We rent inspection equipment to drainage contractors and bridge owners, whose crews handle it roughly.
We need a four-wheeled tunnel inspection rover that goes where people can't and comes back fit for the next hire.

1. 80 rovers a year.
2. It drives in round pipes of 450 mm bore. On flat ground it turns on the spot and reaches 0.6 m/s.
3. Where water is too deep to drive through, it floats upright and carries on under its own power. Anything needed only afloat may come off for narrow pipes.
4. The operator sees and records all round, through any number of turns, and from straight up to straight down. A full turn takes 6 s at most.
5. It lights the way ahead, the way back and the side being looked at.
6. Control and live picture work without a cable over 300 m of pipe.
7. It runs two hours on our standard pack, so it draws 37 W on average at most. The pack is lithium polymer, 14.8 V, 5 Ah, 480 g, 136 x 47 x 28 mm (some are 2 mm longer), with XT60 and five-way JST XH plugs. Customers swap it without tools and without opening a seal.
8. A gas sensor or action camera of 0.3 kg goes on the bow, on the usual action-camera slide mount.
9. Mass ready to run, without that load: 4.25 kg.
10. It is carried in one hand. The grip takes an upward pull of 140 N, and a jammed wheel takes 1.5 N m.
11. It travels fully fitted in a case 430 x 400 x 310 mm inside.
12. It works in sewage, rain and spray. The hull stays dry inside when afloat; the camera needs to survive splashes, not immersion.
13. The maker is a small printing and machining workshop. It has no moulding plant, and no mould will be made for this product.

# The design

**What has to float, and what has to fit the pipe**

My parts add up to about 4.8 kg (an estimate), or 5.1 kg with the sensor. So 5.1 litres must be displaced before there is any reserve. A hull 354 long and 150 wide, with raked ends, holds about 4.4 litres: 300 mean length x 68 x 150 is 3.1, and the part above the rakes adds 1.3. Alone it sinks.

I could widen the hull or put it on tracks. To reach 7.3 litres alone it would have to be 150 x 7.3 / 4.4 = 249 wide. With a 70 mm tyre and 5 mm of air on each side that is 399. Paddles that reach 26.5 beyond each tyre make it 452, too wide even for the case's 430 side. Tracks add weight and hardly any buoyancy. So the wheels become floats: closed rims and foam-filled tyres of 140 x 70 add about 2.9 litres (estimated), for 7.3 in all.

The rover is 300 wide over its tyres. In a 450 bore it rests on the tyre shoulders, and the crown of the pipe is then about 400 above the tyres' lowest line. The tower is 271 high, so it passes.

**Moving in water**

Tyre blocks alone push little water. A propeller would need another motor, another shaft seal and a guard against rags. Bolt-on paddle wheels use the drives that are already there. Each has six blades of 68 radius and reaches 26.5 beyond the tyre. In a 450 pipe a blade pointing down would touch first and lift the tyre by almost 30 mm. The paddle therefore has its own M4 screw and comes off without freeing the wheel.

**Four motors, pushed in from outside**

Turning on the spot drags the tyres sideways. At 12.5 N a wheel and a friction of 0.8, each resists with 10 N at 102 mm from the middle. The drive acts at 115 mm, so a wheel needs 10 x 102 / 115 x 0.07 = 0.62 N m. One motor a side would need twice that. I use four 37 mm gearmotors of 0.7 N m, 1.5 peak, at 100 rpm.

The motors lie back to back with 5 mm between them, so they can't go in from inside. Each one is built into a cartridge with a milled aluminium carrier, and slides through a 41 mm port. A 38 x 2 O-ring seals it with 25% squeeze. The motor's shaft stands 7 below its centre. With a central shaft the gearbox would reach 51.5 above the ground, lower than the hull's underside at 53.

A stainless stub axle runs in two 6800 bearings 17 apart, so the gearbox carries no wheel load. The outer bearing sees (115 - 79) / 17 = 2.1 times the tyre load. Its static rating of about 840 N is reached near 400 N on one tyre, eight times the rover's weight, but already near 170 N on a paddle's tip. A drop can exceed that, so paddles, bearings and tower have still to be worked out for rough handling before release.

**A head that turns without end**

A cable loop with end stops is simpler, but it can't follow a feature round any number of turns. A twelve-way slip ring takes the centre of the pan axis, so the motor stands beside it. It drives through gears of 18 and 54 teeth: 33 rpm becomes 11 rpm, or 66 degrees a second. Its 0.2 N m becomes about 0.55 after losses, against a lip seal and little else.

If the rover tips over and rests on the top of its tower, 50 N sideways puts 50 x 144.5 / 11 = 660 N on the upper 6804 bearing. That is well under its static rating of about 2.3 kN.

For tilt, a miniature servo drives one pivot directly, and the other pivot is hollow for the wires. The two seal rings drag 0.11 N m when dry (estimated). A pod of 0.2 kg, 10 mm out of balance, adds 0.02. The servo is rated at 0.16, with 0.5 peak.

**Shells without a mould**

Hull, tower, pod front, rims, paddles and battery cover are laser-sintered PA12. At 80 a year this gives ribs, bosses and lamp horns in one piece. Sintered walls are slightly porous, so hull, tower and pod are sealed with paint. The drive ports are bored after printing, because an O-ring needs a true bore. Deck, tower floor and heat spreader are laser-cut 5052. The deck closes on a 3 mm sponge gasket, which stops hold at 2.

**Getting heat out of plastic**

Six lamps stand on the hull's four corners and the tower's two arms. Each takes 3 W when cruising and about 3.7 W in long bright use, which nylon can't carry away. Each lamp lies on the bent foot of a 2 mm fin of pure aluminium. The hull fins spread the heat along the side walls, and the arm fins stand on the tower's aluminium floor. A thermistor on each fin dims its lamp when it gets hot. The camera's 2 W go into an aluminium pod back.

**The pack and the handle**

Inside the hull the pack would be dry, but every swap would open a seal. It slides from port into a cover on the deck instead, under a soft pad and behind a sprung catch. The pack sits aft and the tower ahead of the middle, which partly balances them.

The handle's grip lies 51 mm behind its root on the stern's slope, so 140 N gives 7.1 N m. A tenon 84 wide and 8 thick takes it at 7,130 / 896 = 8 MPa. Two screws only keep it home.

Between the lamp horns there is room only for an eye of 56 mm, which takes two or three fingers. So the handle rises at 45 degrees and widens above the horns, where its eye is 110 wide and 37 deep for a gloved hand. It reaches no further out for that, and the tenon's 8 MPa stands. The grip is a bar 10 square that spans 120 and is pulled along its diagonal. With 140 N spread over 100 of its length it sees 2,450 / 120 = 20 MPa, and sintered PA12 bears about 45.

**Wiring, assembly and service**

The slip ring carries eight wires and two twisted pairs for video. The tower's 1.8 A is shared by two ways each for supply and return.

Fins and boards go into the hull first, then drives, lamps, shoe and handle. Tower and pan drive are built on the bench and fitted to the deck. Its eight leads are long enough to be plugged and tied with the deck held 100 mm above the hull. Wheels and battery come last. A failed drive is unplugged with the deck lifted, and then comes out sideways after its wheel and four screws.

**Check against the brief**

1. Volume: not shown. 80 a year is under two a week, but the workshop's hours for each have to be added up.
2. Pipe and driving: 450 bore met with the paddles off. Speed is 0.73 m/s at rated speed, against 0.6, and turning needs 0.62 of 0.7 N m at a friction of 0.8. Grippier ground draws on the motors' peak torque.
3. Floating: 7.3 litres against 5.1 kg. Trim, stability and speed afloat are to be tested. So is seepage into the rims, which are dyed and not sealed with paint.
4. View: pan is endless, and by ratings a turn takes 5.5 s of the 6 allowed; a motor 10% slow would miss that, so each must be timed. Tilt covers 180 degrees, but the view straight down is missed: the tower's own saddle then lies about 12 mm before the lens. Only a second camera, looking down at the bow, would cure that, at a cost in mass and power. The model has none: the buyer must decide on it before release. Gear play is about 0.6 degrees, and there is no brake. Two hours of recording fit the 64 GB card at up to 71 Mbit/s; the camera's rate has to be checked.
5. Light: two lamps face ahead, two astern and two turn with the camera; their reach must be measured in a pipe. The arm lamps don't tilt, so steep downward views are lit less, and hot lamps dim. A downward camera needs a lamp of its own.
6. Radio range: to be tested.
7. Run time: an estimated 33 W uses 66 of 74 Wh, to be tested. That leaves 4 W of the 37 allowed for a second camera and its lamp; a pair like those fitted takes 5, so that lamp must be weaker. Full light and torque together empty the pack in under an hour. Swapping needs no tool and opens no seal, but the power plug stands only 3 mm from the battery cover, which is tight for fingers: its socket must move forward.
8. Bow load: met; 0.3 kg puts 3 N on a slide mount held by four M3 screws.
9. Mass: missed, about 4.84 kg against 4.25. At least 0.59 kg, and whatever the hood and a second camera with its lamp add, must come out of hull, deck, rims and drives before release; what each can spare in strength has to be worked out, and the model has none of these savings yet.
10. Grip: its eye takes a gloved hand, and 140 N gives 8 MPa in the tenon and 20 in the grip, of about 45. The handle's bored legs and the hull's 3 mm walls round the tenon have yet to be worked out. Wheel torque: the motor's peak is 1.5 N m, but the two set screws on its shaft are the weak link and are to be tested.
11. Case: met, about 385 x 353 x 271 in 430 x 400 x 310.
12. Wet: missed at the battery, and to be tested elsewhere. The battery bay is open to spray, the head is only splash-proof, and grit can enter the 1.5 mm gap between carrier and rim. Sewage across the pack's contacts could start a fire, so before release bay and plugs need an unsealed hood that clips on, as the rover hangs bow down from its handle, and comes off by hand, proved in a spray test. The model has no hood yet: its shape round the leads, the antenna and the port wheel has to be worked out, and so has its clip.
13. Maker's limits: met; our own pieces are printed, machined, cut or bent, without a mould.

design.py (build123d, millimetres) builds the pieces and their assembly, and ends with product, the parts list, where each made piece names the folder of its shop programs. Its other words: bodies: what moves as one, the first standing still; joins: how the copies of a body hold; joints: a tree, each at 0 in the pose drawn; couples: gears, screws, belts and cables; rolls: how it runs on the floor; order: each copy with the way it comes from, and how far; show: about six seconds of the product at work; along: threaded on before the wire is fixed; yearly: how many are made in a year; spec: the ratings, loads, sizes and flows of such a product; drives: what moves each axis; tools: tool points with their payload; harnesses: wires and cables with their ends, holds and runs, cut to length. Part 1 of 4:

FILE: design.py
"""Floating four-wheeled inspection rover with paddle wheels and a pan and tilt camera tower. The bow points to -y; +x is port."""

from functools import cache
from math import acos, atan2, cos, degrees, hypot, pi, radians, sin, tan

from build123d import *


# Fits and fasteners
PRINT_PLAY = 0.3
SLIP = 0.02  # off the shaft
SEAT_FIT = 0.015  # N7, off the seat
PLUG_GRIP = 0.04
LEAD_IN, EDGE_BREAK = 0.5, 0.3
CLEAR = {1.7: 1.9, 2: 2.4, 2.2: 2.5, 2.5: 2.9, 3: 3.4, 4: 4.5}  # ISO 273 medium for the metric sizes
PITCH = {2: 0.4, 2.5: 0.45, 3: 0.5, 4: 0.7, 8: 1.25}
SINK = {2: 4.48, 2.5: 5.6, 3: 6.72}  # heads to ISO 10642
PILOT = {1.7: 1.35, 2.2: 1.75}  # for thread-forming screws
INSERT_L = {2: 4, 3: 5}
SEALING_HEAD, HEAD_CORD, HEAD_GROOVE = {2.2: 5.5, 3: 6.3}, 1, (1.25, 0.75)  # O-rings under the heads of sealing screws and deck fittings
SPONGE_T, SPONGE_GAP = 1.5, 1  # closed-cell gaskets of the tower, free and squeezed
THERMAL_PAD_T, THERMAL_GAP, BOND_LINE = 2, 1.4, 1

# Hull
HULL_W, HULL_L = 150, 354
KEEL_Z, KEEL_L = 53, 246
CHINE_Z = 121  # where the raked ends meet the slopes
DECK_Z, TOP_L = 150, 248
SLOPE_W = 92
HORN_Z = 139  # top of the lamp horns' faces
HULL_EDGE = 1.5
HULL_WALL = 3
SLOPE = degrees(atan2(DECK_Z - CHINE_Z, (HULL_L - TOP_L) / 2))
LEDGE, LEDGE_Z, LEDGE_BOSS_R = 5.5, 138, 7
TIE_Y, TIE_Z, TIE_RISE = 58, 93, 4  # bridges for the lamp wires
LOOP_TIE_Z, LOOP_TIES = 120, {"Button": (1, -20), "Supply": (1, -5), "Antenna 1": (1, 8), "Antenna 2": (-1, 8), "Cell taps": (-1, 20)}  # side and y of the bridges for the deck's leads

# Deck
DECK_W, DECK_L, DECK_R = 146, 242, 3
DECK_T = 3
UNDER_Z = DECK_Z - DECK_T
GASKET_T, GASKET_GAP, STOP_D = 3, 2, 7  # closed-cell sponge
PAN_Y = -33
RIM_X, RIM_Y = DECK_W / 2 - LEDGE, DECK_L / 2 - LEDGE
DECK_SCREWS = [(s * RIM_X, y) for s in (1, -1) for y in (-RIM_Y, PAN_Y - 40, PAN_Y + 40, 53, RIM_Y)] + [(0, -RIM_Y)]
BUTTON_AT, BUTTON_THREAD, BUTTON_L = (55, -108), 10, 16
AERIALS = [(62, 40), (-62, 40)]
AERIAL_H, SMA_THREAD, SMA_TAIL = 101, 6.35, 10  # RP-SMA, 1/4-36 UNS
AERIAL_RINGS, AERIAL_FLUTES = (8, 10.5), 12  # grooves under its tip; flutes of its coupling nut
VENT_AT, VENT_THREAD, VENT_L = (-42, 50), 6, 7  # M6 x 0.75
XT_AT, XT_W, XT_T, XT_PITCH, XT_GRIP, XT_TAIL = (42, 50), 15.6, 8.2, 24, 8, 10  # XT60
ACCESS_D, ACCESS_SINK = 8, 10  # through this hole a key reaches each of the tower's floor screws in turn

# Wheels; places along an axle count from the rover's middle plane
WHEELBASE, TRACK = 204, 230
TYRE_D, TYRE_W, TREAD_PITCHES = 140, 70, 22
AXLE_Z = TYRE_D / 2
BEAD_R, BEAD_OUT, BEAD_IN, LIP_R = 38, 21, 16, 40.5
CARCASS = [(41, BEAD_OUT), (43, 29), (50, 33), (61, 27.4), (66.2, 13.8), (67.3, 0)]  # radius, half width
LINING = [(43, BEAD_OUT), (44.7, 28), (50, 31), (59.5, 26.1), (64.2, 13.6), (65.3, 0)]
TREAD = [(53, TYRE_W / 2), (60.6, 33.3), (66.1, 26), (69, 13.8), (TYRE_D / 2 - 0.4, 0), (53, 0)]
ZIGZAG = [(4, 7), (7, 9), (12, 4), (9, 0.5), (13.5, -4), (10, -7.5), (4, -1), (7, 3.5)]  # across, along
SHOULDER_BAR = [(14, -4), (17, -7), (19.5, -4), (21.5, -4.5), (24, -1.5), (38, -2.5), (38, 4), (24, 5.5), (17.5, 0.5)]
BAR_LEAD = 3.5  # degrees ahead of the zigzag block
RIB_W = 4
DISC_X, DISC_R, RIM_WALL = 79.5, 52, 2
HEX_AF, HUB_X, HUB_L = 14, 104, 7  # 14 mm model-truck wheel hexagon
HUB_D, HUB_FACE_D = 15.8, 14.4
DISH_X = HUB_X + HUB_L + 3
PEG_R, PEG_D = 15, 4
BLADES, BLADE_R, BLADE_X, BLADE_W = 6, 68, 150.5, 26
BLADE_ROOT_T, BLADE_TIP_T = 4.4, 2.2
KNOB_D, KNOB_H, KNOB_LOBES = 22, 9, 8
PADDLE_X, PADDLE_WASHER = 145.5, (4.3, 9, 0.8)  # seat of the paddle's own screw
WHEELS = {"front port": (1, -1, 40), "front starboard": (-1, -1, 53), "rear port": (1, 1, 0), "rear starboard": (-1, 1, 0)}  # side, end, a blade's rise

# Wheel drives
MOTOR_X, MOTOR_D, MOTOR_OFF, MOTOR_RING = 70, 37, 7, 31  # 37 mm gearmotor face
MOTOR_SHAFT, MOTOR_FLAT, MOTOR_SHAFT_L = 6, 2.5, 21
MOTOR_SOCKET = (MOTOR_OFF + 16, 0, -62)
MOTOR_HOLES = [(MOTOR_OFF + MOTOR_RING / 2 * cos(radians(a)), MOTOR_RING / 2 * sin(radians(a))) for a in (30, 90, 270, 330)]
PORT_D, PORT_L, PORT_LEAD, PORT_LEAD_ANGLE = 41, 10, 1.6, 30  # the mouth is 42.8 across, the O-ring 42
CARRIER_PILOT, CARRIER_SEAT = PORT_D - 0.1, HULL_W / 2 - MOTOR_X
CARRIER_O_RING, CARRIER_GLAND_Z, CARRIER_GLAND_W = (38, 2), 1.2, 2.6  # squeezed by 25%, in a groove filled to 81%
FLANGE_H, FLANGE_W, FLANGE_T, FLANGE_R = 43, 58, 3, 6
FLANGE_HOLES = [(MOTOR_OFF + u, v) for u in (-9, 15) for v in (-24, 24)]
NOSE_D, CARRIER_L, CARRIER_BORE, HEAD_SEAT_D, HEAD_SEAT = 24, 33, 16, 6.7, 2
WHEEL_BEARING, BEARING_X = (10, 19, 5), 93.5  # 6800; a second one sits on the axle's inner end
WHEEL_SEAL_W = 4
AXLE_X, COLLAR_D, AXLE_SHOULDER, AXLE_AF = 76.5, 13, 11.5, 8
HUB_PLAY = 0.03
STUD_D, STUD_X, STUD_RELIEF = 8, HUB_X + HUB_L - 0.5, (6.3, 3)  # M8, for the wheel knob
AXLE_L = DISH_X + KNOB_H - 0.5 - AXLE_X
AXLE_BORE_L, AXLE_TAP_L, AXLE_DRILL_L, AXLE_GRUBS = 15.5, 7.5, 9, (8, 12.5)

# Pan drive
PAN_BEARING, PAN_BEARING_Z, SPACER_BORE, SPACER_D, SPACER_L = (20, 32, 7), 123, 28, 31.9, 4  # 6804
PAN_CLIP_Z = PAN_BEARING_Z + 2 * PAN_BEARING[2] + SPACER_L
CLIP_T, CLIP_GROOVE, BORE_GROOVE_D, SHAFT_GROOVE_D = 1.2, 1.3, 33.7, 19  # DIN 472 32 and DIN 471 20
PAN_SEAL = (22, 32, 7)
HOUSING_Z, HOUSING_D, HOUSING_LIP, HOUSING_PILOT, HOUSING_RING = 121, 38, 30, 36, 48  # the lip clears the shaft circlip, which spreads to 28.4
HOUSING_O_RING, HOUSING_STEP = (58, 2), 1.5
PAN_FLANGE_D, PAN_FLANGE_T, PAN_RING, PAN_TAP_L, PAN_DRILL_L = 64, 11, 55, 6, 7.5
PAN_FLANGE_Z = UNDER_Z - PAN_FLANGE_T
SPIGOT_Z, SPIGOT_BORE, GEAR_SEAT_D, GEAR_SEAT_Z, SPIGOT_FLAT = 105, 13, 18, 120, 8.3
SPIGOT_FLANGE_D, SPIGOT_FLANGE_T, SPIGOT_RING, SPIGOT_PILOT = 44, 5, 35, 26
SPIGOT_CORD, SPIGOT_SEAT_D, SPIGOT_SEAT_L = 2, 15.7, 2.7
MODULE, WHEEL_TEETH, PINION_TEETH, BACKLASH = 0.8, 54, 18, 0.06
GEAR_CENTRES = MODULE * (WHEEL_TEETH + PINION_TEETH) / 2 + PRINT_PLAY / 2  # opened for the printed bracket's tolerance
GEAR_Z, GEAR_FACE, GEAR_HUB_D = 108, 5, 28
PINION_Z, PINION_FACE, PINION_L, PINION_HUB_D = 107.5, 6, 12, 12
PAN_GRUB_Z = 116.5
BRACKET_Z, BRACKET_T = 101, 3
GUARD_R, PINION_GUARD_R, GUARD_T, GUARD_GAP = 24, 10.5, 1.2, 0.5  # inside the wall round both gears; its gap to housing and deck
PAN_MOTOR_D, PAN_MOTOR_L, PAN_SHAFT, PAN_SHAFT_FLAT, PAN_MOTOR_PITCH = 20, 42, 4, 1.5, 15
RING_D, RING_L, RING_STUB_D, RING_STUB_L, RING_FLAT, RING_SCREW_R = 12.5, 30, 7, 6, 2.8, 10.3  # capsule slip ring
RING_TAP_L, RING_DRILL_L = 4.8, 5.6
ANGLE_BOARD, ANGLE_BOARD_Y, ANGLE_HOLES = (22, 24), 25, [(-8, 4), (8, 4)]

# Tower; heights count from the deck
TOWER_D, FOOT_Z = 142, 1
ARM_R, TILT_Z, ARM_GAP = 33, 88, 64
CREASE_Z, FLARE = 38, 40
TROUGH, SADDLE_Z, SADDLE_CORNER = 2.5, 50, 27
OUTER_EDGE, INNER_EDGE, CREASE_R = 12, 6, 10
TOWER_WALL, TOWER_TIE_Z = 2.5, 45
SEAM_X = 59
SEAM_W = 76  # at the round foot the cover ends in lands of 1, not in feather edges
COVER_SCREWS = [(s * 26, z) for s in (1, -1) for z in (9, 42, 64, 86)] + [(0, TILT_Z + 26)]
HATCH_W, HATCH_GASKET_W = 41, 3  # behind the cover
BOSS_X = -22  # face of the starboard arm's bearing boss
BOSS_L, BOSS_SCREW_Y = ARM_GAP / 2 + BOSS_X, 15  # its upper half is a cap on two sunk screws
BOSS_HUB_D, BOSS_SCREW_SEAT = 25, 12
SEAT_X, SEAT_W, SEAT_L, SEAT_RISE, SEAT_OUT = 47, 19, 28, 38, 34  # lamp seats on the arms
FLOOR_D, FLOOR_FLATS, FLOOR_T, FLOOR_LEDGE, FLOOR_STOP_D = 134, 116, 2.5, 5, 6.5
FLOOR_Z = FOOT_Z + FLOOR_T
FLOOR_HUB_Z = FLOOR_Z + SPIGOT_FLANGE_T
FLOOR_SCREWS = [(x, y) for x in (-42, 42) for y in (-42, 42)]
TOWER_BOARD, TOWER_BOARD_Z, TOWER_BOARD_EYE = (96, 46), 17, 14
TOWER_BOARD_HOLES = [(x, y) for x in (-28, 28) for y in (-19, 19)]
NOTCH_X, NOTCH_Y = 33, -6  # the board passes the arm fins' soles
TOWER_BOARD_CORNERS = [(s * x, y) for s in (1, -1) for x, y in [(NOTCH_X, -TOWER_BOARD[1] / 2), (NOTCH_X, NOTCH_Y), (TOWER_BOARD[0] / 2, NOTCH_Y), (TOWER_BOARD[0] / 2, TOWER_BOARD[1] / 2)][::s]]

# Tilt drive
TILT_BEARING, TILT_BEARING_IN = (10, 19, 5), 4  # 6800
SLEEVE_D, SLEEVE_L = 22, TILT_BEARING_IN + TILT_BEARING[2]
PIVOT_D, PIVOT_IN, PIVOT_OUT, PIVOT_FLANGE_D, PIVOT_FLANGE, PIVOT_SHOULDER = 16, 8, 9.5, 18.7, 3.7, 12
PIVOT_SCREW, PIVOT_BORE = 4, 7
TILT_CORD, SEAL_LAND_D, TILT_GLAND_Z, TILT_GLAND_W = 1.5, 16.4, 1, 1.9  # the turning O-ring is squeezed by 14% between two walls, behind the sleeve's lead-in
SPLINE_D, SPLINE_ROOT, SPLINE_L, SPLINE_TEETH = 4.8, 4.3, 3, 21  # 21-tooth servo spline
SERVO_X, SERVO_EAR_T, SERVO_HOLES = 52.8, 2.5, (8.6, -19.2)
SERVO_CASE, SERVO_DROP = (22.8, 12.2, 22.7), 15.9  # drop: from the ears to the case's floor

# Camera pod; sizes count from where the axes cross
POD_D, POD_FROM, POD_TO = 44, BOSS_X + 0.5, ARM_GAP / 2 - 0.5
POD_WALL, POD_END = 2.2, 7.5
COLLAR_R, COLLAR_W = 23.5, 6.5
RECESS_R = 25.8  # in the port arm; it clears the collar's lug at every tilt
BAND_R, BAND_W, BAND_EDGE, BACK_PANEL, BACK_PANEL_Y = 24, 30, 1, (24, 15), 22  # raised band round the back, with a sunk panel
BEZEL_D = 19.5
FACE_Y, LENS_Z, RANGER_Z = -26, 3.5, -12
WINDOW_D, RANGER_WINDOW, WINDOW_T = 16, (11, 6.5), 1.5
FRAME_W, FRAME_D, FRAME_Z, CAP_T, CAP_PITCH = 31, 18, 25, 2, 24
WELL, CAP_GASKET_T, CAP_GAP = (17, 11, 3.5), 1, 0.7  # finger well under the cap
STEP_W, STEP_Y, STEP_Z, STEP_R = FRAME_W + 1, (FRAME_D + 1) / 2, 17.8, 2  # where the parting steps round the card frame
POD_SCREWS = [(x, z) for x in (BOSS_X + PIVOT_SCREW, ARM_GAP / 2 - PIVOT_SCREW) for z in (-13, 13)]
CROSS_SEAT, POD_SCREW_SEAT, POD_COUNTERBORE = 20, 12, 4.2
CAMERA_Y, CAMERA_BACK, CAMERA_BODY, CAMERA_HOLES = -12, 11, (16, 19), (-10.5, 20)
POCKET_R = 3
POD_POCKETS = [(POD_FROM + POD_END, POD_TO - POD_END, high, deep) for high, deep in ((38, 5), (33, 9), (31, CAMERA_BACK + THERMAL_GAP))] + [(-13, -1, 24, 17.5)]  # from, to, high, deep
CAMERA_SOCKET, CARD, CARD_Z = (0, 2, 1), (11, 0.8, 15), 9.7
RANGER_Y, RANGER_HOLES = -14, (-7, 7)

# Lamps
LAMP_BOARD, LAMP_HOLE, LAMP_X, LAMP_Z = (27, 15), (11.2, 5.2), 60, 130
LAMP_HOLES = [(LAMP_HOLE[0], s * LAMP_HOLE[1]) for s in (1, -1)]
BOARD_T, LAMP_BOARD_T, LAMP_CORE_T = 1.6, 0.8, 1
WIRE_HOLE, HORN_HOLE_Y, ARM_HOLE_Z = 3.5, 170, 91
GROMMET_L = 3
EMITTERS_AT, EMITTER_PITCH = 3, 6.8
FIN_T, FIN_BEND_R, FIN_TONGUE, FIN_FOOT, FIN_NECK = 2, 2, 10, 12, 4.5
HULL_FIN = [(23, -28.5), (132, -28.5), (132, 8), (12, 8), (9, FIN_TONGUE / 2)]  # inward, up
ARM_FIN = [(-2.5, 16), (-2.5, 66), (50.5, 66), (50.5, 16), (32.5, 8), (32.5, 48), (15.5, 48), (15.5, 5)]  # aft, down; a U round the tilt axis
HULL_FIN_X, HULL_FIN_Z, ARM_FIN_OUT = HULL_W / 2 - HULL_WALL - BOND_LINE, 128, 5  # the fins' outer faces
FIN_PIP_D, FIN_PIPS = 4, [(115, 2), (115, -22)]  # on the hull's wall under each blade
FIN_LEG_W, FIN_SOLE = 20, 18  # an arm fin's leg, which stands on the tower's floor
THERMISTOR, THERMISTOR_AT = (6, 3, 2), (16, -4)

# Battery and its cover
BATTERY, BATTERY_X = (136, 47, 28), 7
BATTERY_END = BATTERY_X + BATTERY[0] / 2
COVER_L, COVER_W, COVER_H, COVER_Y, COVER_WALL, COVER_ROOF = 122, 58, 33.5, 86, 5, 2.5
COVER_HOLES = [(x, s * (COVER_W - COVER_WALL) / 2) for s, last in ((1, 42), (-1, 54)) for x in (-54, 0, last)]
PAD, PAD_RECESS, LINER = (90, 30, 5), 0.8, (136, 47, 0.25)  # over and under the pack
BAY_L, BUMPER_H = 139, 12  # a pack of up to 139 x 47.5 x 30 lies between the cover's bumper and its catch
CATCH_ROOT, CATCH_BLADE, CATCH_T, CATCH_GAP, CATCH_Z, CATCH_H = 46, 24, 2, 1.8, 0.5, 6.5  # spring blade in the cover's aft wall, under the balance plug
HOOK_X, HOOK_REACH, HOOK_T, HOOK_RAMP, HOOK_UNDERCUT = BATTERY_END, 5, 3.5, 40, 10  # ramp and undercut in degrees
BUMPER_X = HOOK_X - BAY_L
BALANCE_AT, BALANCE_SIZE = (COVER_L / 2, 30.3, 17), (9.6, 17)  # JST XH, five ways
BALANCE_GRIP, XH_PLUG = 13, (5.7, 14.8)
TAP_BOARD, TAP_BOARD_T, TAP_BOARD_X = (14, 17), 0.8, 46.5  # the cell taps' fuses, behind the balance socket
TAP_SLOT_W, TAP_PADS_X = 2.4, 42.5
DUCT_AT, DUCT_L = (33.5, 26.6), 7.4

# Shoe and handle
SHOE_W, SHOE_L, SHOE_T, SHOE_SEAT = 35, 44, 3, 1.5  # action-camera slide mount
SHOE_HOLES = [(-7.5, 16), (7.5, 16), (0, 0), (0, -16.5)]
HANDLE_W, HANDLE_T, HANDLE_RISE, HANDLE_ROOT = 88, 10, 45, 5  # root: up the slope from its middle
GRIP_W, GRIP_END, EYE_W, EYE_FROM, THROAT_W, THROAT_FROM = 130, 77, 110, 30, 56, 8  # the throat is the eye's narrow part, between the lamp horns
EAR_L, EAR_X = 18, 38.5  # from EAR_L on, the handle is clear of the horns and widens
TENON, TENON_PLAY, HANDLE_GRIP = (84, 18, 8), 0.2, 25  # the handle's root in the hull, and the length that its screws clamp

# Electronics in the hull
SPREADER, SPREADER_Y, SPREADER_Z, SPREADER_T = (120, 126), 15, 63, 2
SPREADER_HOLES = [(x, y) for x in (-48, 48) for y in (-44, 54)]
MAIN_BOARD, MAIN_BOARD_Y, STANDOFF_L, STANDOFF_D = (118, 90), -1, 6, 4.2
MAIN_HOLES = [(x, y) for x in (-54, 0, 54) for y in (-40, 40)]
BRIDGE_Y = 28  # rows of motor bridges, over the gap pads
RADIO, RADIO_Y, RADIO_PITCH = (78, 30, 15), 62, 60
RADIO_TOP = SPREADER_Z + SPREADER_T + RADIO[2]

# Places
LOW, HIGH = (Align.CENTER, Align.CENTER, Align.MIN), (Align.CENTER, Align.CENTER, Align.MAX)


def facing(origin, z_dir, x_dir=None):
    return Plane(origin, x_dir=x_dir, z_dir=z_dir).location


def round_about(radius, count, start=0):
    return [(radius * cos(radians(start + 360 * k / count)), radius * sin(radians(start + 360 * k / count))) for k in range(count)]


STATIONS = [facing((0, end * WHEELBASE / 2, AXLE_Z), (side, 0, 0), (0, 0, 1)) for side, end, rise in WHEELS.values()]
SPUN = [station * Rot(0, 0, side * (90 - rise)) for station, (side, end, rise) in zip(STATIONS, WHEELS.values())]
CORNERS = [(side, end) for side, end, rise in WHEELS.values()]
PAN = Pos(0, PAN_Y, 0)
TOWER = Pos(0, PAN_Y, DECK_Z)
POD = TOWER * Pos(0, 0, TILT_Z)
BOW = Pos(0, -(HULL_L + TOP_L) / 4, (DECK_Z + CHINE_Z) / 2) * Rot(SLOPE, 0, 0)
STERN = Rot(0, 0, 180) * BOW * Pos(0, HANDLE_ROOT, 0)
HANDLE_LEAN = Rot(180 - SLOPE - HANDLE_RISE, 0, 0)  # the handle's plane on the slope; its y runs out to the grip
HANDLE_EARS = [HANDLE_LEAN * facing((s * EAR_X, 0, 0), (0, 1, 0)) for s in (1, -1)]
HULL_LAMPS = [facing((side * LAMP_X, end * HULL_L / 2, LAMP_Z), (0, end, 0), (side, 0, 0)) for side, end in CORNERS]
ARM_LAMPS = [Pos(s * SEAT_X, 0, TILT_Z) * Rot(90 - SEAT_RISE, 0, 0) * Pos(0, 0, SEAT_OUT) * Rot(0, 0, 90) for s in (1, -1)]
HULL_FINS = [facing((side * HULL_FIN_X, end * HULL_L / 2, HULL_FIN_Z), (-end, 0, 0), (0, -end, 0)) for side, end in CORNERS]
ARM_FINS = [lamp * facing((EMITTERS_AT, -s * ARM_FIN_OUT, 0), (0, -1, 0), (0, 0, -1)) for s, lamp in zip((1, -1), ARM_LAMPS)]
HULL_HANDS, ARM_HANDS = [side * end for side, end in CORNERS], [-1, 1]  # the way each fin's foot is bent: 1 right, -1 left
ARM_SOLE = Rot(0, 0, 90 + SEAT_RISE) * Pos(FLOOR_Z + THERMAL_GAP - ARM_FINS[0].position.Z, -ARM_FIN[0][0] - FIN_LEG_W / 2)  # in the fin's plane; its x runs up the leg
THERMISTORS = [fin * Pos(*THERMISTOR_AT, hand * (FIN_T + THERMISTOR[2] / 2)) * Rot(0, 0, turn) for fins, hands, turn in
               ((HULL_FINS, HULL_HANDS, 0), ([TOWER * fin for fin in ARM_FINS], ARM_HANDS, SEAT_RISE - 90)) for fin, hand in zip(fins, hands)]
HULL_LAMP_SEATS = [lamp * Pos(LAMP_HOLE[0], -hand * LAMP_HOLE[1]) for lamp, hand in zip(HULL_LAMPS, HULL_HANDS)]
ARM_LAMP_SEATS = [lamp * Pos(LAMP_HOLE[0], -hand * LAMP_HOLE[1]) for lamp, hand in zip(ARM_LAMPS, ARM_HANDS)]
HORN_HOLES = [facing((side * SLOPE_W / 2, end * HORN_HOLE_Y, LAMP_Z), (-side, 0, 0)) for side, end in CORNERS]
ARM_HOLES = [facing((s * SEAT_X, -ARM_R, ARM_HOLE_Z), (0, -1, 0)) for s in (1, -1)]
GROMMETS = HORN_HOLES + [TOWER * hole for hole in ARM_HOLES] + [facing((DUCT_AT[0], COVER_Y + DUCT_AT[1], UNDER_Z), (0, 0, -1))]
LAMPS = HULL_LAMPS + [TOWER * lamp for lamp in ARM_LAMPS]
PIVOTS = [facing((ARM_GAP / 2, 0, TILT_Z), (1, 0, 0), (0, -1, 0)), facing((BOSS_X, 0, TILT_Z), (-1, 0, 0), (0, 1, 0))]
SERVO = facing((SERVO_X, 0, TILT_Z), (-1, 0, 0), (0, 0, 1))
DECK_SEATS = [Pos(x, y, UNDER_Z) for x, y in DECK_SCREWS]
CARRIER_SEATS = [station * Pos(u, v, HULL_W / 2) for station in STATIONS for u, v in FLANGE_HOLES]
SPREADER_SEATS = [Pos(x, SPREADER_Y + y, SPREADER_Z) for x, y in SPREADER_HOLES]
SHOE_SEATS = [BOW * Pos(x, y, 0) for x, y in SHOE_HOLES]
HANDLE_SEATS = [STERN * ear * Pos(0, 0, -TENON[1]) for ear in HANDLE_EARS]
HULL_SEATS = DECK_SEATS + CARRIER_SEATS + SPREADER_SEATS + SHOE_SEATS + HANDLE_SEATS
SEAM_SEATS = [facing((SEAM_X, y, z), (1, 0, 0)) for y, z in COVER_SCREWS]
BOSS_SEATS = [Pos(BOSS_X - BOSS_L / 2, s * BOSS_SCREW_Y, TILT_Z) for s in (1, -1)]
FLOOR_SEATS = [facing((x, y, FLOOR_Z), (0, 0, -1)) for x, y in FLOOR_SCREWS]
ACCESS_AT = (FLOOR_SCREWS[0][0], PAN_Y + FLOOR_SCREWS[0][1])
POD_SEATS = [facing((x, 0, z), (0, 1, 0)) for x, z in POD_SCREWS]
CAP_SEATS = [Pos(s * CAP_PITCH / 2, 0, FRAME_Z) for s in (1, -1)]
CAMERA_SEATS = [facing((x, CAMERA_Y, LENS_Z), (0, 1, 0)) for x in CAMERA_HOLES]
RANGER_SEATS = [facing((x, RANGER_Y, RANGER_Z), (0, 1, 0)) for x in RANGER_HOLES]
CROSS_SEATS = [facing((ARM_GAP / 2 - PIVOT_SCREW, -CROSS_SEAT, 0), (0, -1, 0)), facing((BOSS_X + PIVOT_SCREW, CROSS_SEAT, 0), (0, 1, 0))]
WALL_TIES = {lead: facing((side * (HULL_W / 2 - HULL_WALL), y, LOOP_TIE_Z), (-side, 0, 0), (0, 0, 1)) for lead, (side, y) in LOOP_TIES.items()}
BRACKET_TIES = {"Supply": facing((GUARD_R + GUARD_T, 0, 20), (1, 0, 0), (0, 1, 0)), "Slip ring below": facing((-14, 10, 0), (0, 0, -1), (0, 1, 0)),
                "Pan angle": facing((0, ANGLE_BOARD_Y, 0), (0, 0, -1), (0, 1, 0))}  # on the pan bracket


# Shapes that several pieces use

def section(points, plane=Plane.XZ):
    """A half section of (radius, height) points, to revolve."""
    with BuildSketch(plane) as sketch:
        with BuildLine():
            Polyline(*points, close=True)
        make_face()
    return sketch.sketch


def bore(d, depth, lead=LEAD_IN, angle=45):
    """A seat with its lead-in, down from z = 0."""
    with BuildPart() as tool:
        revolve(section([(0, 0), (d / 2 + lead * tan(radians(angle)), 0), (d / 2, -lead), (d / 2, -depth), (0, -depth)]), Axis.Z)
    return tool.part


def insert_hole(d):
    return bore(d + 1, INSERT_L[d] + 1.5, 0.3)


def tie_bridge():
    """Stands on a wall at z = 0; a cable tie passes under it along y."""
    with BuildPart() as bridge:
        with Locations((0, 0, -1)):
            Box(10, 4, 1 + TIE_RISE, align=LOW)
        Box(4, 4, 2, align=LOW, mode=Mode.SUBTRACT)
    return bridge.part


def fin_windows(fins, hands, end_play=PRINT_PLAY):
    """The openings in which the lamp fins' feet are potted, flush with the wall."""
    with BuildPart() as windows:
        with Locations(*[fin * Pos(0, 0, hand * FIN_FOOT / 2) for fin, hand in zip(fins, hands)]):
            Box(17, FIN_TONGUE + PRINT_PLAY, FIN_FOOT + end_play)
    return windows.part


def spline_outline(play=0.0):
    step = 2 * pi / SPLINE_TEETH
    tooth = [(SPLINE_ROOT, -0.4), (SPLINE_D, -0.1), (SPLINE_D, 0.1), (SPLINE_ROOT, 0.4)]
    return [((d + play) / 2 * cos(step * (k + f)), (d + play) / 2 * sin(step * (k + f))) for k in range(SPLINE_TEETH) for d, f in tooth]


def gear_outline(teeth):
    """Involute teeth of 20 degrees, one of them on +x."""
    pitch_r = MODULE * teeth / 2
    base, root, tip = pitch_r * cos(radians(20)), pitch_r - 1.25 * MODULE, pitch_r + MODULE
    involute = lambda r: tan(acos(min(base / r, 1))) - acos(min(base / r, 1))
    half = lambda r: (pi * MODULE / 2 - BACKLASH) / (2 * pitch_r) + involute(pitch_r) - involute(r)
    point = lambda r, k, s: (r * cos(2 * pi * k / teeth + s * half(r)), r * sin(2 * pi * k / teeth + s * half(r)))
    foot = max(base, root)
    with BuildSketch() as outline:
        with BuildLine():
            for k in range(teeth):
                for s in (-1, 1):
                    ThreePointArc(point(foot, k, s), point(pitch_r, k, s), point(tip, k, s))
                    if foot > root:
                        Line(point(root, k, s), point(foot, k, s))
                Line(point(tip, k, -1), point(tip, k, 1))
                Line(point(root, k, 1), point(root, k + 1, -1))
        make_face()
    return outline.sketch


# Hull and deck

def hull_body(wall=0.0):
    """The hull's outside, or the room inside a wall."""
    end, top, keel = HULL_L / 2, TOP_L / 2, KEEL_L / 2
    with BuildPart() as body:
        with BuildSketch(Plane.YZ):
            with BuildLine():
                Polyline((-end, HORN_Z), (-end, CHINE_Z), (-keel, KEEL_Z), (keel, KEEL_Z), (end, CHINE_Z), (end, HORN_Z))
                Line((-top, DECK_Z), (top, DECK_Z))
                for s in (1, -1):
                    TangentArc((s * top, DECK_Z), (s * end, HORN_Z), tangent=(s, 0))
            make_face()
            fillet(vertices().group_by(Axis.Y)[0], 8)
            if wall:
                offset(amount=-wall, kind=Kind.INTERSECTION)
            else:
                fillet(vertices().filter_by(lambda v: abs(abs(v.X) - end) < 0.01), HULL_EDGE + 0.5)
        extrude(amount=HULL_W / 2 - wall, both=True)
        fillet([edge for face in faces().filter_by(Axis.X) for edge in face.edges()], HULL_EDGE)
        with Locations(BOW, Rot(0, 0, 180) * BOW):  # slopes between the lamp horns
            with Locations((0, 0, -wall)):
                Box(SLOPE_W + 2 * wall, 90, 40, align=LOW, mode=Mode.SUBTRACT)
    return body.part


def hatch_outline():
    """The opening under the deck, which goes round the screw bosses."""
    with BuildSketch() as hatch:
        Rectangle(2 * RIM_X, 2 * RIM_Y)
        with Locations(*DECK_SCREWS):
            Circle(LEDGE_BOSS_R, mode=Mode.SUBTRACT)
    return hatch.sketch


def make_hull():
    inside = HULL_W / 2 - HULL_WALL
    with BuildPart() as room:
        add(hull_body(HULL_WALL))
        with Locations((0, 0, LEDGE_Z)):
            Box(HULL_W, TOP_L, 20, align=LOW, mode=Mode.SUBTRACT)
        with Locations(*[station * Pos(MOTOR_OFF - 2, 0, inside - 5.5) for station in STATIONS]):  # pads behind the carriers, up to the lamp fins
            Box(PORT_D + 7, FLANGE_W, 8, align=LOW, mode=Mode.SUBTRACT)
        with Locations(*[(s * inside, y, DECK_Z) for s in (1, -1) for y in (-30, 30)]):  # wall ribs
            Box(8, 3, DECK_Z, align=HIGH, mode=Mode.SUBTRACT)
        with Locations((0, -30, KEEL_Z), (0, 30, KEEL_Z)):  # floor ribs
            Box(HULL_W, 3, HULL_WALL + 4, align=LOW, mode=Mode.SUBTRACT)
        with Locations(*SPREADER_SEATS, *SHOE_SEATS):
            Cylinder(5, 9, align=HIGH, mode=Mode.SUBTRACT)
        with Locations(STERN * HANDLE_LEAN * Pos(0, -TENON[1] - HULL_WALL, 0)):  # beam round the handle's mortise, from horn to horn
            Box(SLOPE_W + HULL_WALL, TENON[1] + 2 * HULL_WALL, TENON[2] + 2 * HULL_WALL, align=(Align.CENTER, Align.MIN, Align.CENTER), mode=Mode.SUBTRACT)
        with Locations(*[(x, TOP_L / 2 - 2, CHINE_Z - 6) for x in (-EAR_X, 0, EAR_X)]):  # ribs that tie it to ledge and rake
            Box(2.5, 60, 40, align=(Align.CENTER, Align.MIN, Align.MIN), mode=Mode.SUBTRACT)
        with Locations(*HANDLE_SEATS):
            Cylinder(5, 9, align=HIGH, mode=Mode.SUBTRACT)
        with Locations(*HULL_LAMP_SEATS):
            Cylinder(3, 8, align=HIGH, mode=Mode.SUBTRACT)
        extrude(Pos(0, 0, LEDGE_Z - 1) * hatch_outline(), amount=20)
    with BuildPart() as hull:
        add(hull_body())
        add(room.part, mode=Mode.SUBTRACT)
        with BuildSketch(Plane.XY.offset(UNDER_Z - GASKET_GAP)):  # rebate for gasket and deck
            RectangleRounded(DECK_W + 2 * PRINT_PLAY, DECK_L + 2 * PRINT_PLAY, DECK_R)
        extrude(amount=10, mode=Mode.SUBTRACT)
        with Locations(*DECK_SEATS):  # stops that set the gasket's squeeze
            Cylinder(STOP_D / 2, GASKET_GAP, align=HIGH)
        with Locations(*[station * Pos(MOTOR_OFF, 0, HULL_W / 2) for station in STATIONS]):  # drive ports, each with a lead-in wider than the carrier's O-ring
            add(bore(PORT_D, PORT_L, PORT_LEAD, PORT_LEAD_ANGLE), mode=Mode.SUBTRACT)
        with Locations(*HULL_SEATS):
            add(insert_hole(3), mode=Mode.SUBTRACT)
        with Locations(STERN * HANDLE_LEAN):  # mortise for the handle
            Box(TENON[0] + 2 * PRINT_PLAY, 2 * TENON[1], TENON[2] + TENON_PLAY, mode=Mode.SUBTRACT)
        with Locations(*HULL_LAMP_SEATS):
            Hole(PILOT[1.7] / 2, 6)
        add(fin_windows(HULL_FINS, HULL_HANDS, 2 * PRINT_PLAY), mode=Mode.SUBTRACT)
        with Locations(*[fin * Pos(*pip, -hand * BOND_LINE) * Rot(0 if hand > 0 else 180, 0, 0)
                         for fin, hand in zip(HULL_FINS, HULL_HANDS) for pip in FIN_PIPS]):  # tapered pips that set the fins' bond line
            Cone(FIN_PIP_D / 2 + 2 * BOND_LINE, FIN_PIP_D / 2, 2 * BOND_LINE)
        with Locations(*HORN_HOLES):
            Cylinder(WIRE_HOLE / 2, 10, mode=Mode.SUBTRACT)
        with Locations(*[facing((side * inside, end * TIE_Y, TIE_Z), (-side, 0, 0), (0, 1, 0)) for side, end in CORNERS], *WALL_TIES.values()):
            add(tie_bridge())
    return hull.part


def deck_outline():
    """What the laser cuts."""
    with BuildSketch() as outline:
        RectangleRounded(DECK_W, DECK_L, DECK_R)
        with Locations((0, PAN_Y)):
            Circle(HOUSING_PILOT / 2 + 0.15, mode=Mode.SUBTRACT)
        with Locations(BUTTON_AT):
            Circle(BUTTON_THREAD / 2 + 0.1, mode=Mode.SUBTRACT)
        with Locations(*AERIALS):
            Circle(6.5 / 2, mode=Mode.SUBTRACT)
        with Locations(XT_AT):
            RectangleRounded(XT_W + 0.4, XT_T + 0.4, 0.8, mode=Mode.SUBTRACT)
        with Locations((DUCT_AT[0], COVER_Y + DUCT_AT[1])):
            Circle(WIRE_HOLE / 2, mode=Mode.SUBTRACT)
        with Locations(VENT_AT):
            Circle(VENT_THREAD / 2 + 0.1, mode=Mode.SUBTRACT)
    return outline.sketch


HOUSING_SCREWS = [(x, PAN_Y + y) for x, y in round_about(HOUSING_RING / 2, 4)]
XT_SCREWS = [(XT_AT[0] + s * XT_PITCH / 2, XT_AT[1]) for s in (1, -1)]
COVER_FEET = [(x, COVER_Y + y) for x, y in COVER_HOLES]


def make_deck():
    with BuildPart() as deck:
        extrude(deck_outline(), amount=DECK_T)
        with Locations(*[(x, y, DECK_T) for x, y in DECK_SCREWS + HOUSING_SCREWS]):
            CounterSinkHole(CLEAR[3] / 2, SINK[3] / 2, counter_sink_angle=90)
        with Locations(*[(x, y, DECK_T) for x, y in XT_SCREWS]):
            CounterSinkHole(CLEAR[2.5] / 2, SINK[2.5] / 2, counter_sink_angle=90)
        with Locations((*ACCESS_AT, DECK_T)):
            CounterSinkHole(ACCESS_D / 2, ACCESS_SINK / 2, counter_sink_angle=90)
        with Locations(*COVER_FEET):
            Hole(CLEAR[2.2] / 2)
    return deck.part


def make_deck_gasket():
    with BuildPart() as gasket:
        with BuildSketch():
            RectangleRounded(DECK_W, DECK_L, DECK_R)
            add(hatch_outline(), mode=Mode.SUBTRACT)
            with Locations(*DECK_SCREWS):
                Circle(STOP_D / 2 + 0.1, mode=Mode.SUBTRACT)
        extrude(amount=GASKET_T)
    return gasket.part


def catch_outline():
    """y = 0 is the bay's aft wall. The pack's corner pushes the hook aside by its ramp; a finger does so with 4 N, which strains the blade by 1.6%."""
    blade, throat = CATCH_ROOT + CATCH_BLADE, HOOK_X + HOOK_REACH * tan(radians(HOOK_UNDERCUT))
    nose = HOOK_X + 1.5
    tip = nose + (HOOK_REACH + 1) / tan(radians(HOOK_RAMP))
    with BuildSketch() as outline:
        Polygon((CATCH_ROOT - 1, 0), (throat, 0), (HOOK_X, -HOOK_REACH), (nose, -HOOK_REACH), (tip, 1), (tip, HOOK_T), (blade + 5, HOOK_T), (blade, CATCH_T), (CATCH_ROOT - 1, CATCH_T), align=None)
        fillet(vertices().filter_by(lambda v: v.X > HOOK_X - 1), 0.6)
    return outline.sketch


def make_battery_cover():
    end, y, z = BALANCE_AT
    wall, slot_y, slot_from = COVER_W / 2 - COVER_WALL, y - (BALANCE_SIZE[0] + PRINT_PLAY) / 2, DUCT_AT[0] - DUCT_L / 2
    with BuildPart() as housing:  # of the balance socket
        with Locations(BALANCE_AT):
            Box(9, BALANCE_SIZE[0] + 3, BALANCE_SIZE[1] + 4, align=(Align.MAX, Align.CENTER, Align.CENTER))
        fillet(edges().filter_by(lambda e: e.center().X < end - 1), 1.5)
    with BuildPart() as cover:
        Box(COVER_L, COVER_W, COVER_H, align=LOW)
        fillet(edges().filter_by(Axis.X).group_by(Axis.Z)[-1], 2)
        add(housing.part)
        with Locations((BUMPER_X - 2, 0, 0)):  # bumper, over which a thumb pushes the pack out
            Box(6, COVER_W - COVER_WALL, BUMPER_H, align=(Align.MIN, Align.CENTER, Align.MIN))
        with Locations((BUMPER_X + BAY_L / 2, 0, 0)):
            Box(BAY_L, COVER_W - 2 * COVER_WALL, COVER_H - COVER_ROOF, align=LOW, mode=Mode.SUBTRACT)
        with BuildSketch(Plane.XY.offset(COVER_H - COVER_ROOF)):  # seat of the pad
            with Locations((BATTERY_X, 0)):
                RectangleRounded(PAD[0] + 1, PAD[1] + 1, 10.5)
        extrude(amount=PAD_RECESS, mode=Mode.SUBTRACT)
        chamfer(edges().group_by(Axis.X)[-1].filter_by(lambda e: abs(e.center().Y) <= COVER_W / 2 - COVER_WALL + 0.01 and 1 < e.center().Z < COVER_H - 1), 0.4)
        with Locations(BALANCE_AT):
            Box(15, BALANCE_SIZE[0] + PRINT_PLAY, BALANCE_SIZE[1] + PRINT_PLAY, mode=Mode.SUBTRACT)
        with BuildSketch(Plane.XZ.offset(-slot_y)):  # slot of the tap board; its round end turns the board's wires down the duct
            with Locations((slot_from, z)):
                Rectangle(end - slot_from, TAP_BOARD[1] + PRINT_PLAY, align=(Align.MIN, Align.CENTER))
            fillet(vertices().group_by(Axis.X)[0].sort_by(Axis.Y)[-1], 12)
            with Locations((DUCT_AT[0], 0)):
                Rectangle(DUCT_L, z + 2)
        extrude(amount=-TAP_SLOT_W, mode=Mode.SUBTRACT)
        with BuildSketch():  # pocket of the catch, whose outer wall stops it from being bent too far
            with Locations((CATCH_ROOT, wall - 1)):
                RectangleRounded(CATCH_BLADE, 1 + CATCH_T + CATCH_GAP, 0.8, align=(Align.MIN, Align.MIN))
        extrude(amount=CATCH_H + 2 * CATCH_Z, mode=Mode.SUBTRACT)
        extrude(Pos(0, wall, CATCH_Z) * catch_outline(), amount=CATCH_H, dir=(0, 0, 1))
        fillet(edges().filter_by(Axis.Z).sort_by_distance((CATCH_ROOT, wall + CATCH_T, CATCH_H / 2))[0], 0.8)
        with Locations(*COVER_HOLES):
            Hole(PILOT[2.2] / 2, 7.3)
    return cover.part


def make_battery_pad():
    with BuildPart() as pad:
        with BuildSketch():
            RectangleRounded(*PAD[:2], 10)
        extrude(amount=PAD[2])
    return pad.part


def make_battery_liner():
    with BuildPart() as liner:
        with BuildSketch():
            RectangleRounded(*LINER[:2], 2)
        extrude(amount=LINER[2])
    return liner.part


def make_handle():
    """Stands on the stern's slope, which is z = 0."""
    bar = GRIP_END - HANDLE_T
    with BuildSketch() as eye:
        Polygon((-THROAT_W / 2, THROAT_FROM), (THROAT_W / 2, THROAT_FROM), (THROAT_W / 2, EYE_FROM), (EYE_W / 2, EYE_FROM),
                (EYE_W / 2, bar), (-EYE_W / 2, bar), (-EYE_W / 2, EYE_FROM), (-THROAT_W / 2, EYE_FROM), align=None)
        fillet(vertices(), 8)
    with BuildPart() as handle:
        with BuildSketch(Plane(HANDLE_LEAN)):
            Polygon((-HANDLE_W / 2, -8), (HANDLE_W / 2, -8), (HANDLE_W / 2, EAR_L), (GRIP_W / 2, EAR_L),
                    (GRIP_W / 2, GRIP_END), (-GRIP_W / 2, GRIP_END), (-GRIP_W / 2, EAR_L), (-HANDLE_W / 2, EAR_L), align=None)
            fillet(vertices().filter_by(lambda v: v.Y > 1), 5)
            add(eye.sketch, mode=Mode.SUBTRACT)
        extrude(amount=HANDLE_T / 2, both=True)
        fillet([edge for face in faces().filter_by(Plane(HANDLE_LEAN)) for edge in face.edges() if edge.center().Z > 0], 2.5)
        split(bisect_by=Plane.XY)
        with Locations(HANDLE_LEAN * Pos(0, -TENON[1], 0)):  # the tenon takes the moment, and the screws only keep it home
            Box(TENON[0], TENON[1] + 4, TENON[2], align=(Align.CENTER, Align.MIN, Align.CENTER))
        chamfer(faces().sort_by(HANDLE_EARS[0].z_axis)[0].edges(), 1)
        with Locations(*[ear * Pos(0, 0, HANDLE_GRIP - TENON[1]) for ear in HANDLE_EARS]):
            Cylinder(CLEAR[3] / 2, 200, mode=Mode.SUBTRACT)  # for the screw, and through the grip for its key
            Cylinder(2.95, EYE_FROM, align=LOW, mode=Mode.SUBTRACT)  # the screw goes in from the eye
    return handle.part


def make_shoe():
    with BuildPart() as shoe:
        with BuildSketch():
            RectangleRounded(SHOE_W, SHOE_L, 12)
        extrude(amount=SHOE_T)
        fillet(edges().group_by(Axis.Z)[-1], 0.8)
        for s in (1, -1):  # rails, whose lips hold the buckle
            extrude(section([(s * 13, 2), (s * 17, 2), (s * 16, 8), (s * 10.5, 8), (s * 10.5, 6.2), (s * 13, 6.2)]), amount=10, both=True)
        with BuildSketch():
            with Locations((0, 3)):
                SlotOverall(30, 3.5, rotation=90)
        extrude(amount=SHOE_T + 1.8)
        with Locations(*[(x, y, SHOE_T) for x, y in SHOE_HOLES]):
            CounterBoreHole(CLEAR[3] / 2, 3, SHOE_SEAT)
    return shoe.part


# Wheels, about z

def tyre_ring(half, foot):
    """A ring of side wall, shoulder and crown through half and its mirror image, closed through foot."""
    with BuildPart() as ring:
        with BuildSketch(Plane.XZ):
            with BuildLine():
                ThreePointArc(*half[:3])
                ThreePointArc(*half[2:5])
                Line(*half[4:])
                Polyline(half[0], *foot, (foot[-1][0], 0))
                mirror(about=Plane.XZ)
            make_face()
        revolve(axis=Axis.Z)
    return ring.part


def tread_block(outline):
    with BuildPart() as block:
        extrude(section(TREAD), amount=12, both=True)
        extrude(section(outline, Plane((0, 0, 0), x_dir=(0, 0, 1), z_dir=(1, 0, 0))), amount=TYRE_D, both=True, mode=Mode.INTERSECT)
    return block.part.solid()


def make_tyre():
    pitch = [tread_block(ZIGZAG), tread_block(SHOULDER_BAR).rotate(Axis.Z, -BAR_LEAD)]
    sides = pitch, [block.mirror(Plane.XY) for block in pitch]
    with BuildPart() as tyre:
        add(tyre_ring(CARCASS, [(BEAD_R, BEAD_OUT)]))
        Cylinder(TYRE_D / 2, RIB_W)
        add([block.rotate(Axis.Z, (k + 0.4) * 180 / TREAD_PITCHES) for k in range(2 * TREAD_PITCHES) for block in sides[k % 2]], clean=False)
        add(tyre_ring(LINING, [(LINING[0][0], BEAD_IN), (0, BEAD_IN)]), clean=False, mode=Mode.SUBTRACT)
    return tyre.part


def make_tyre_foam():
    return tyre_ring(LINING, [(LINING[0][0], BEAD_IN), (LIP_R + 0.2, BEAD_IN)])


def make_rim():
    """A closed float; z = 0 is the tyre's middle plane."""
    back, hub, dish, face, w = DISC_X - TRACK / 2, HUB_X - TRACK / 2, DISH_X - TRACK / 2, BEAD_OUT + 2, RIM_WALL
    tunnel = NOSE_D / 2 + 1.5
    with BuildPart() as rim:
        with BuildSketch(Plane.XZ):
            with BuildLine():
                FilletPolyline((0, dish), (24, dish), (27.5, face - 2.5), (LIP_R - 1, face), radius=5)
                Polyline((LIP_R - 1, face), (LIP_R, face - 1), (LIP_R, BEAD_OUT), (BEAD_R, BEAD_OUT), (BEAD_R, -BEAD_OUT), (LIP_R, -BEAD_OUT), (LIP_R, back + w),
                         (DISC_R, back + w), (DISC_R, back + 0.7), (DISC_R - 0.7, back), (tunnel + 1, back), (tunnel, back + 1), (tunnel, hub), (0, hub), (0, dish))
            make_face()
        revolve(axis=Axis.Z)
        revolve(section([(tunnel + w, back + w), (BEAD_R - w, back + w), (BEAD_R - w, face - 3), (29.5, face - 5), (26, dish - 0.5), (22, dish - 3), (18.5, dish - 5.5), (tunnel + w, hub)]), Axis.Z, mode=Mode.SUBTRACT)
        with BuildSketch(Plane.XY.offset(hub)):
            RegularPolygon((HEX_AF + PRINT_PLAY) / 2, 6, major_radius=False, rotation=30)
        extrude(amount=HUB_L, mode=Mode.SUBTRACT)
        chamfer(edges().filter_by(GeomType.LINE).filter_by(lambda e: abs(e.center().Z - hub) < 0.01), LEAD_IN)
        Hole(STUD_D / 2 + PRINT_PLAY)
        with Locations(*[(x, y, dish) for x, y in round_about(PEG_R, 3)]):
            add(bore(PEG_D + 2 * PRINT_PLAY, 3.5), mode=Mode.SUBTRACT)
        with PolarLocations(BEAD_R, 6, 30):  # powder holes, which the glued tyre closes
            Cylinder(5, 8, rotation=(0, 90, 0), mode=Mode.SUBTRACT)
    return rim.part


def make_paddle_wheel():
    """z = 0 lies on the floor of the rim's dish. It goes over the knob, and comes off without freeing the wheel."""
    top, near, far = PADDLE_X - DISH_X, BLADE_X - DISH_X, BLADE_X + BLADE_W - DISH_X
    tip = BLADE_R - BLADE_W / 2
    with BuildPart() as blade:
        with BuildSketch(Plane.XZ):
            with BuildLine():
                Spline((17, 2), (22, 16), (29, 31), (42, near), tangents=((0.3, 1), (1, 0)))
                Line((42, near), (tip, near))
                ThreePointArc((tip, near), (BLADE_R, near + BLADE_W / 2), (tip, far))
                Line((tip, far), (30, far))
                Spline((30, far), (17, far - 8), (KNOB_D / 2 + 2, top - 2), tangents=((-1, 0), (0, -1)))
                Polyline((KNOB_D / 2 + 2, top - 2), (5, top - 2), (5, 2), (17, 2))
            make_face()
        extrude(amount=BLADE_ROOT_T / 2, both=True)
        taper = [(0, -BLADE_ROOT_T / 2), (BLADE_R + 1, -BLADE_TIP_T / 2), (BLADE_R + 1, BLADE_TIP_T / 2), (0, BLADE_ROOT_T / 2)]
        extrude(section(taper, Plane.XY), amount=far + 1, both=True, mode=Mode.INTERSECT)
        fillet([edge for face in faces().sort_by(SortBy.AREA)[-2:] for edge in face.edges() if edge.center().X > 14], 0.8)
    with BuildPart() as paddle:
        revolve(section([(0, 0), (17.5, 0), (18.5, 1), (18.5, 3.5), (14, 6), (14, 11), (7, 15), (7, top - 9), (14, top - 4), (14, top - 0.5), (13.5, top), (0, top)]), Axis.Z)
        with PolarLocations(0, BLADES):
            add(blade.part)
        add(bore(KNOB_D + 1.4, KNOB_H + 0.6), rotation=(180, 0, 0), mode=Mode.SUBTRACT)
        with PolarLocations(PEG_R, 3):  # driving pegs
            Cylinder(PEG_D / 2, 3, align=HIGH)
        chamfer(edges().group_by(Axis.Z)[0], LEAD_IN)
        Hole(CLEAR[4] / 2)
    return paddle.part


def make_wheel_knob():
    with BuildPart() as knob:
        with BuildSketch():
            Circle(KNOB_D / 2)
            with PolarLocations(KNOB_D / 2 + 2, KNOB_LOBES):
                Circle(3.8, mode=Mode.SUBTRACT)
            fillet(vertices(), 1.2)
        extrude(amount=KNOB_H - 2)
        chamfer(edges().group_by(Axis.Z)[-1], 0.8)
        Cylinder(6.5, KNOB_H, align=LOW)
        fillet(edges().group_by(Axis.Z)[-1], 1.2)
        Hole(STUD_D / 2)
    return knob.part

# Tower

@cache
def tower_body(wall=0.0):
    """The tower's outside, or the room inside a wall; both run on below the foot."""
    radius, arm, far = TOWER_D / 2 - wall, ARM_R - wall, TOWER_D / 2 + 3
    flare = lambda y, under: CREASE_Z + (ARM_R - y) * tan(radians(FLARE)) - under / cos(radians(FLARE))
    with BuildPart() as saddle:  # the gap between the arms, which runs out down both flares as a shallow trough
        with BuildSketch(Plane.YZ):
            Polygon((0, flare(0, TROUGH + wall)), (110, flare(110, TROUGH + wall)), (110, 160), (-110, 160), (-110, flare(110, TROUGH + wall)), align=None)
            fillet(vertices().filter_by(lambda v: abs(v.X) < 0.01), (flare(0, TROUGH) - SADDLE_Z) / (1 / cos(radians(FLARE)) - 1) - wall)
        extrude(amount=ARM_GAP / 2 + wall, both=True)
        fillet([e for face in faces().filter_by(Axis.X) for e in face.edges() if abs(e.center().Y) < 100 and e.center().Z < 150], SADDLE_CORNER + wall)
    with BuildPart() as body:
        with BuildSketch(Plane.YZ):
            with BuildLine():
                Polyline((arm, TILT_Z), (arm, flare(arm, wall)), (far, flare(far, wall)), (far, -10), (-far, -10), (-far, flare(far, wall)), (-arm, flare(arm, wall)), (-arm, TILT_Z))
                ThreePointArc((-arm, TILT_Z), (0, TILT_Z + arm), (arm, TILT_Z))
            make_face()
            fillet(vertices().filter_by(lambda v: abs(v.Y - flare(arm, wall)) < 0.01), CREASE_R + wall)
        extrude(amount=far, both=True)
        Cylinder(radius, 300, rotation=(0, 0, 90), mode=Mode.INTERSECT)
        fillet(edges().filter_by(GeomType.LINE, reverse=True).filter_by(lambda e: abs(hypot(e.center().X, e.center().Y) - radius) < 0.01 and e.center().Z > -9), OUTER_EDGE - wall)
        skins = body.part.shell(), saddle.part.shell()
        add(saddle.part, mode=Mode.SUBTRACT)
        fillet(edges().filter_by(lambda e: all(skin.distance_to(e.center()) < 0.001 for skin in skins)), INNER_EDGE - wall)
    return body.part


def floor_outline(play=0.0):
    with BuildSketch() as outline:
        Circle(FLOOR_D / 2 + play)
        Rectangle(TOWER_D, FLOOR_FLATS + 2 * play, mode=Mode.INTERSECT)
    return outline.sketch


def floor_opening():
    """Inside the ledge on which the floor's gasket lies."""
    with BuildSketch() as opening:
        add(floor_outline(-FLOOR_LEDGE))
        with Locations(*FLOOR_SCREWS):
            Circle(FLOOR_STOP_D / 2 + 3, mode=Mode.SUBTRACT)
    return opening.sketch


def hatch_band(play=0.0):
    """The band round the side hatch, in y and z."""
    with BuildSketch() as band:
        SlotCenterToCenter(2 * TILT_Z, HATCH_W + 2 * (HATCH_GASKET_W + play), rotation=90)
        SlotCenterToCenter(2 * TILT_Z, HATCH_W - 2 * play, rotation=90, mode=Mode.SUBTRACT)
        with Locations((0, FLOOR_Z + SPONGE_GAP - play)):
            Rectangle(TOWER_D, 300, align=(Align.CENTER, Align.MAX), mode=Mode.SUBTRACT)
    return band.sketch


@cache
def tower_whole():
    """Shell and side cover before they are parted."""
    with BuildPart() as room:
        add(tower_body(TOWER_WALL))
        Box(TOWER_D, FLOOR_FLATS - 4, 300, mode=Mode.INTERSECT)
        Box(TOWER_D, TOWER_D, 2 * (FLOOR_Z + SPONGE_GAP + 2), mode=Mode.SUBTRACT)  # ledge over the floor
        extrude(floor_opening(), amount=FLOOR_Z + SPONGE_GAP + 2.2, both=True)
        with BuildSketch(Plane(PIVOTS[0]).offset(0.2 + TOWER_WALL)):  # wall behind the collar's recess
            SlotCenterToCenter(14, 2 * (RECESS_R + TOWER_WALL))
        extrude(amount=-12, mode=Mode.SUBTRACT)
        with Locations(*ARM_LAMP_SEATS):
            Cylinder(2.6, 8, align=HIGH, mode=Mode.SUBTRACT)
        with BuildSketch(Plane.YZ.offset(SEAM_X - 6.5)):  # lands for the cover's screws
            with Locations((0, 60)):
                Rectangle(TOWER_D, 160)
            with Locations((0, TILT_Z - 70)):
                SlotCenterToCenter(140, HATCH_W, rotation=90, mode=Mode.SUBTRACT)
        extrude(amount=25, mode=Mode.SUBTRACT)
        with Locations(*FLOOR_SEATS):
            Cylinder(4.5, 40, align=HIGH, mode=Mode.SUBTRACT)
        with Locations(PIVOTS[0]):
            Cylinder(SLEEVE_D / 2 + 2.5, 10.5, align=LOW, mode=Mode.SUBTRACT)
        with Locations(*[SERVO * Pos(u + (0.8 if u > 0 else -0.8), 0, SERVO_EAR_T) for u in SERVO_HOLES]):  # posts under the servo's ears
            Box(6, 10, 26, align=LOW, mode=Mode.SUBTRACT)
        with Locations(SERVO * Pos(sum(SERVO_HOLES) / 2, 0, -SERVO_DROP - 0.4)):  # relief for the servo's case
            Box(SERVO_CASE[0] + 1, SERVO_CASE[1] + 1, 4, align=LOW)
    with BuildPart() as tower:
        add(tower_body())
        with Locations(PIVOTS[1]):
            Cylinder(POD_D / 2, 11.5, align=LOW)
        with BuildSketch(Plane(PIVOTS[0]).offset(0.2)):  # recess for the pod's collar
            SlotCenterToCenter(14, 2 * RECESS_R)
        extrude(amount=-10, mode=Mode.SUBTRACT)
        with Locations(*ARM_LAMPS):
            Box(SEAT_L, SEAT_W, 7, align=HIGH)
        add(room.part, mode=Mode.SUBTRACT)
        split(bisect_by=Plane.XY.offset(FOOT_Z))
        extrude(floor_outline(PRINT_PLAY), amount=FLOOR_Z + SPONGE_GAP, mode=Mode.SUBTRACT)
        with Locations(*FLOOR_SEATS):  # stops that set the gasket's squeeze
            Cylinder(FLOOR_STOP_D / 2, SPONGE_GAP, align=HIGH)
            add(insert_hole(3), mode=Mode.SUBTRACT)
        with Locations(*PIVOTS):
            add(bore(SLEEVE_D + PRINT_PLAY, SLEEVE_L), rotation=(180, 0, 0), mode=Mode.SUBTRACT)
            Cylinder(7.5, 12.8, align=LOW, mode=Mode.SUBTRACT)
        with Locations(*[SERVO * Pos(u, 0, SERVO_EAR_T) for u in SERVO_HOLES]):
            Hole(PILOT[1.7] / 2, 4.6)
        with Locations(*ARM_LAMP_SEATS):
            Hole(PILOT[1.7] / 2, 6)
        add(fin_windows(ARM_FINS, ARM_HANDS), mode=Mode.SUBTRACT)
        with Locations(*ARM_HOLES):
            Cylinder(WIRE_HOLE / 2, 10, mode=Mode.SUBTRACT)
    return tower.part


def boss_half(inner, outer, length):
    """Half a ring over the starboard sleeve's hub; +z runs into the arm, and -y is up."""
    with BuildPart() as half:
        add(make_ring(inner, outer, length, 0))
        split(bisect_by=Plane.XZ)
    return half.part


def make_boss_cap():
    with BuildPart() as cap:
        add(boss_half(BOSS_HUB_D + PRINT_PLAY, POD_D, BOSS_L - PRINT_PLAY))
        chamfer(edges().filter_by(Axis.Z).group_by(Axis.Y)[-1], PRINT_PLAY)
        with Locations(*[facing((s * BOSS_SCREW_Y, -POD_D / 2, BOSS_L / 2), (0, -1, 0)) for s in (1, -1)]):
            CounterBoreHole(CLEAR[2] / 2, POD_COUNTERBORE / 2, POD_D / 2 - BOSS_SCREW_SEAT)
    return cap.part


def make_tower_shell():
    with BuildPart() as shell:
        add(tower_whole())
        split(bisect_by=Plane.YZ.offset(SEAM_X), keep=Keep.BOTTOM)
        with Locations(PIVOTS[1]):
            add(boss_half(BOSS_HUB_D, POD_D + 1, BOSS_L), mode=Mode.SUBTRACT)
        with Locations(*SEAM_SEATS, *BOSS_SEATS):
            add(insert_hole(2), mode=Mode.SUBTRACT)
        with Locations(facing((TOWER_WALL - TOWER_D / 2, 0, TOWER_TIE_Z), (1, 0, 0), (0, 0, 1))):
            add(tie_bridge())
    return shell.part


def make_tower_cover():
    with BuildPart() as cover:
        add(tower_whole())
        split(bisect_by=Plane.YZ.offset(SEAM_X), keep=Keep.TOP)
        Box(2 * TOWER_D, SEAM_W, 300, mode=Mode.INTERSECT)
        with Locations(*[(SEAM_X + 0.5, s * (HATCH_W / 2 - 1 - PRINT_PLAY), 50) for s in (1, -1)]):  # tongues that locate it in the shell
            Box(5, 2, 70)
        with Locations(*[(SEAM_X + 1.5, s * HATCH_W / 2, 50) for s in (1, -1)]):
            Box(3, 2, 70)
        chamfer(edges().filter_by(Axis.Z).group_by(Axis.X)[0], LEAD_IN)
        extrude(Plane.YZ.offset(SEAM_X) * hatch_band(PRINT_PLAY), amount=SPONGE_GAP, mode=Mode.SUBTRACT)  # the gasket's groove
        with Locations(*[seat * Pos(0, 0, 14) for seat in SEAM_SEATS]):
            CounterBoreHole(CLEAR[2] / 2, 2.1, 12)
    return cover.part


def make_cover_gasket():
    with BuildPart() as gasket:
        extrude(hatch_band(), amount=SPONGE_T)
    return gasket.part


SPIGOT_SCREWS = round_about(SPIGOT_RING / 2, 4)


def floor_blank():
    """What the laser cuts."""
    with BuildSketch() as blank:
        add(floor_outline())
        Circle(SPIGOT_PILOT / 2 + 0.1, mode=Mode.SUBTRACT)
    return blank.sketch
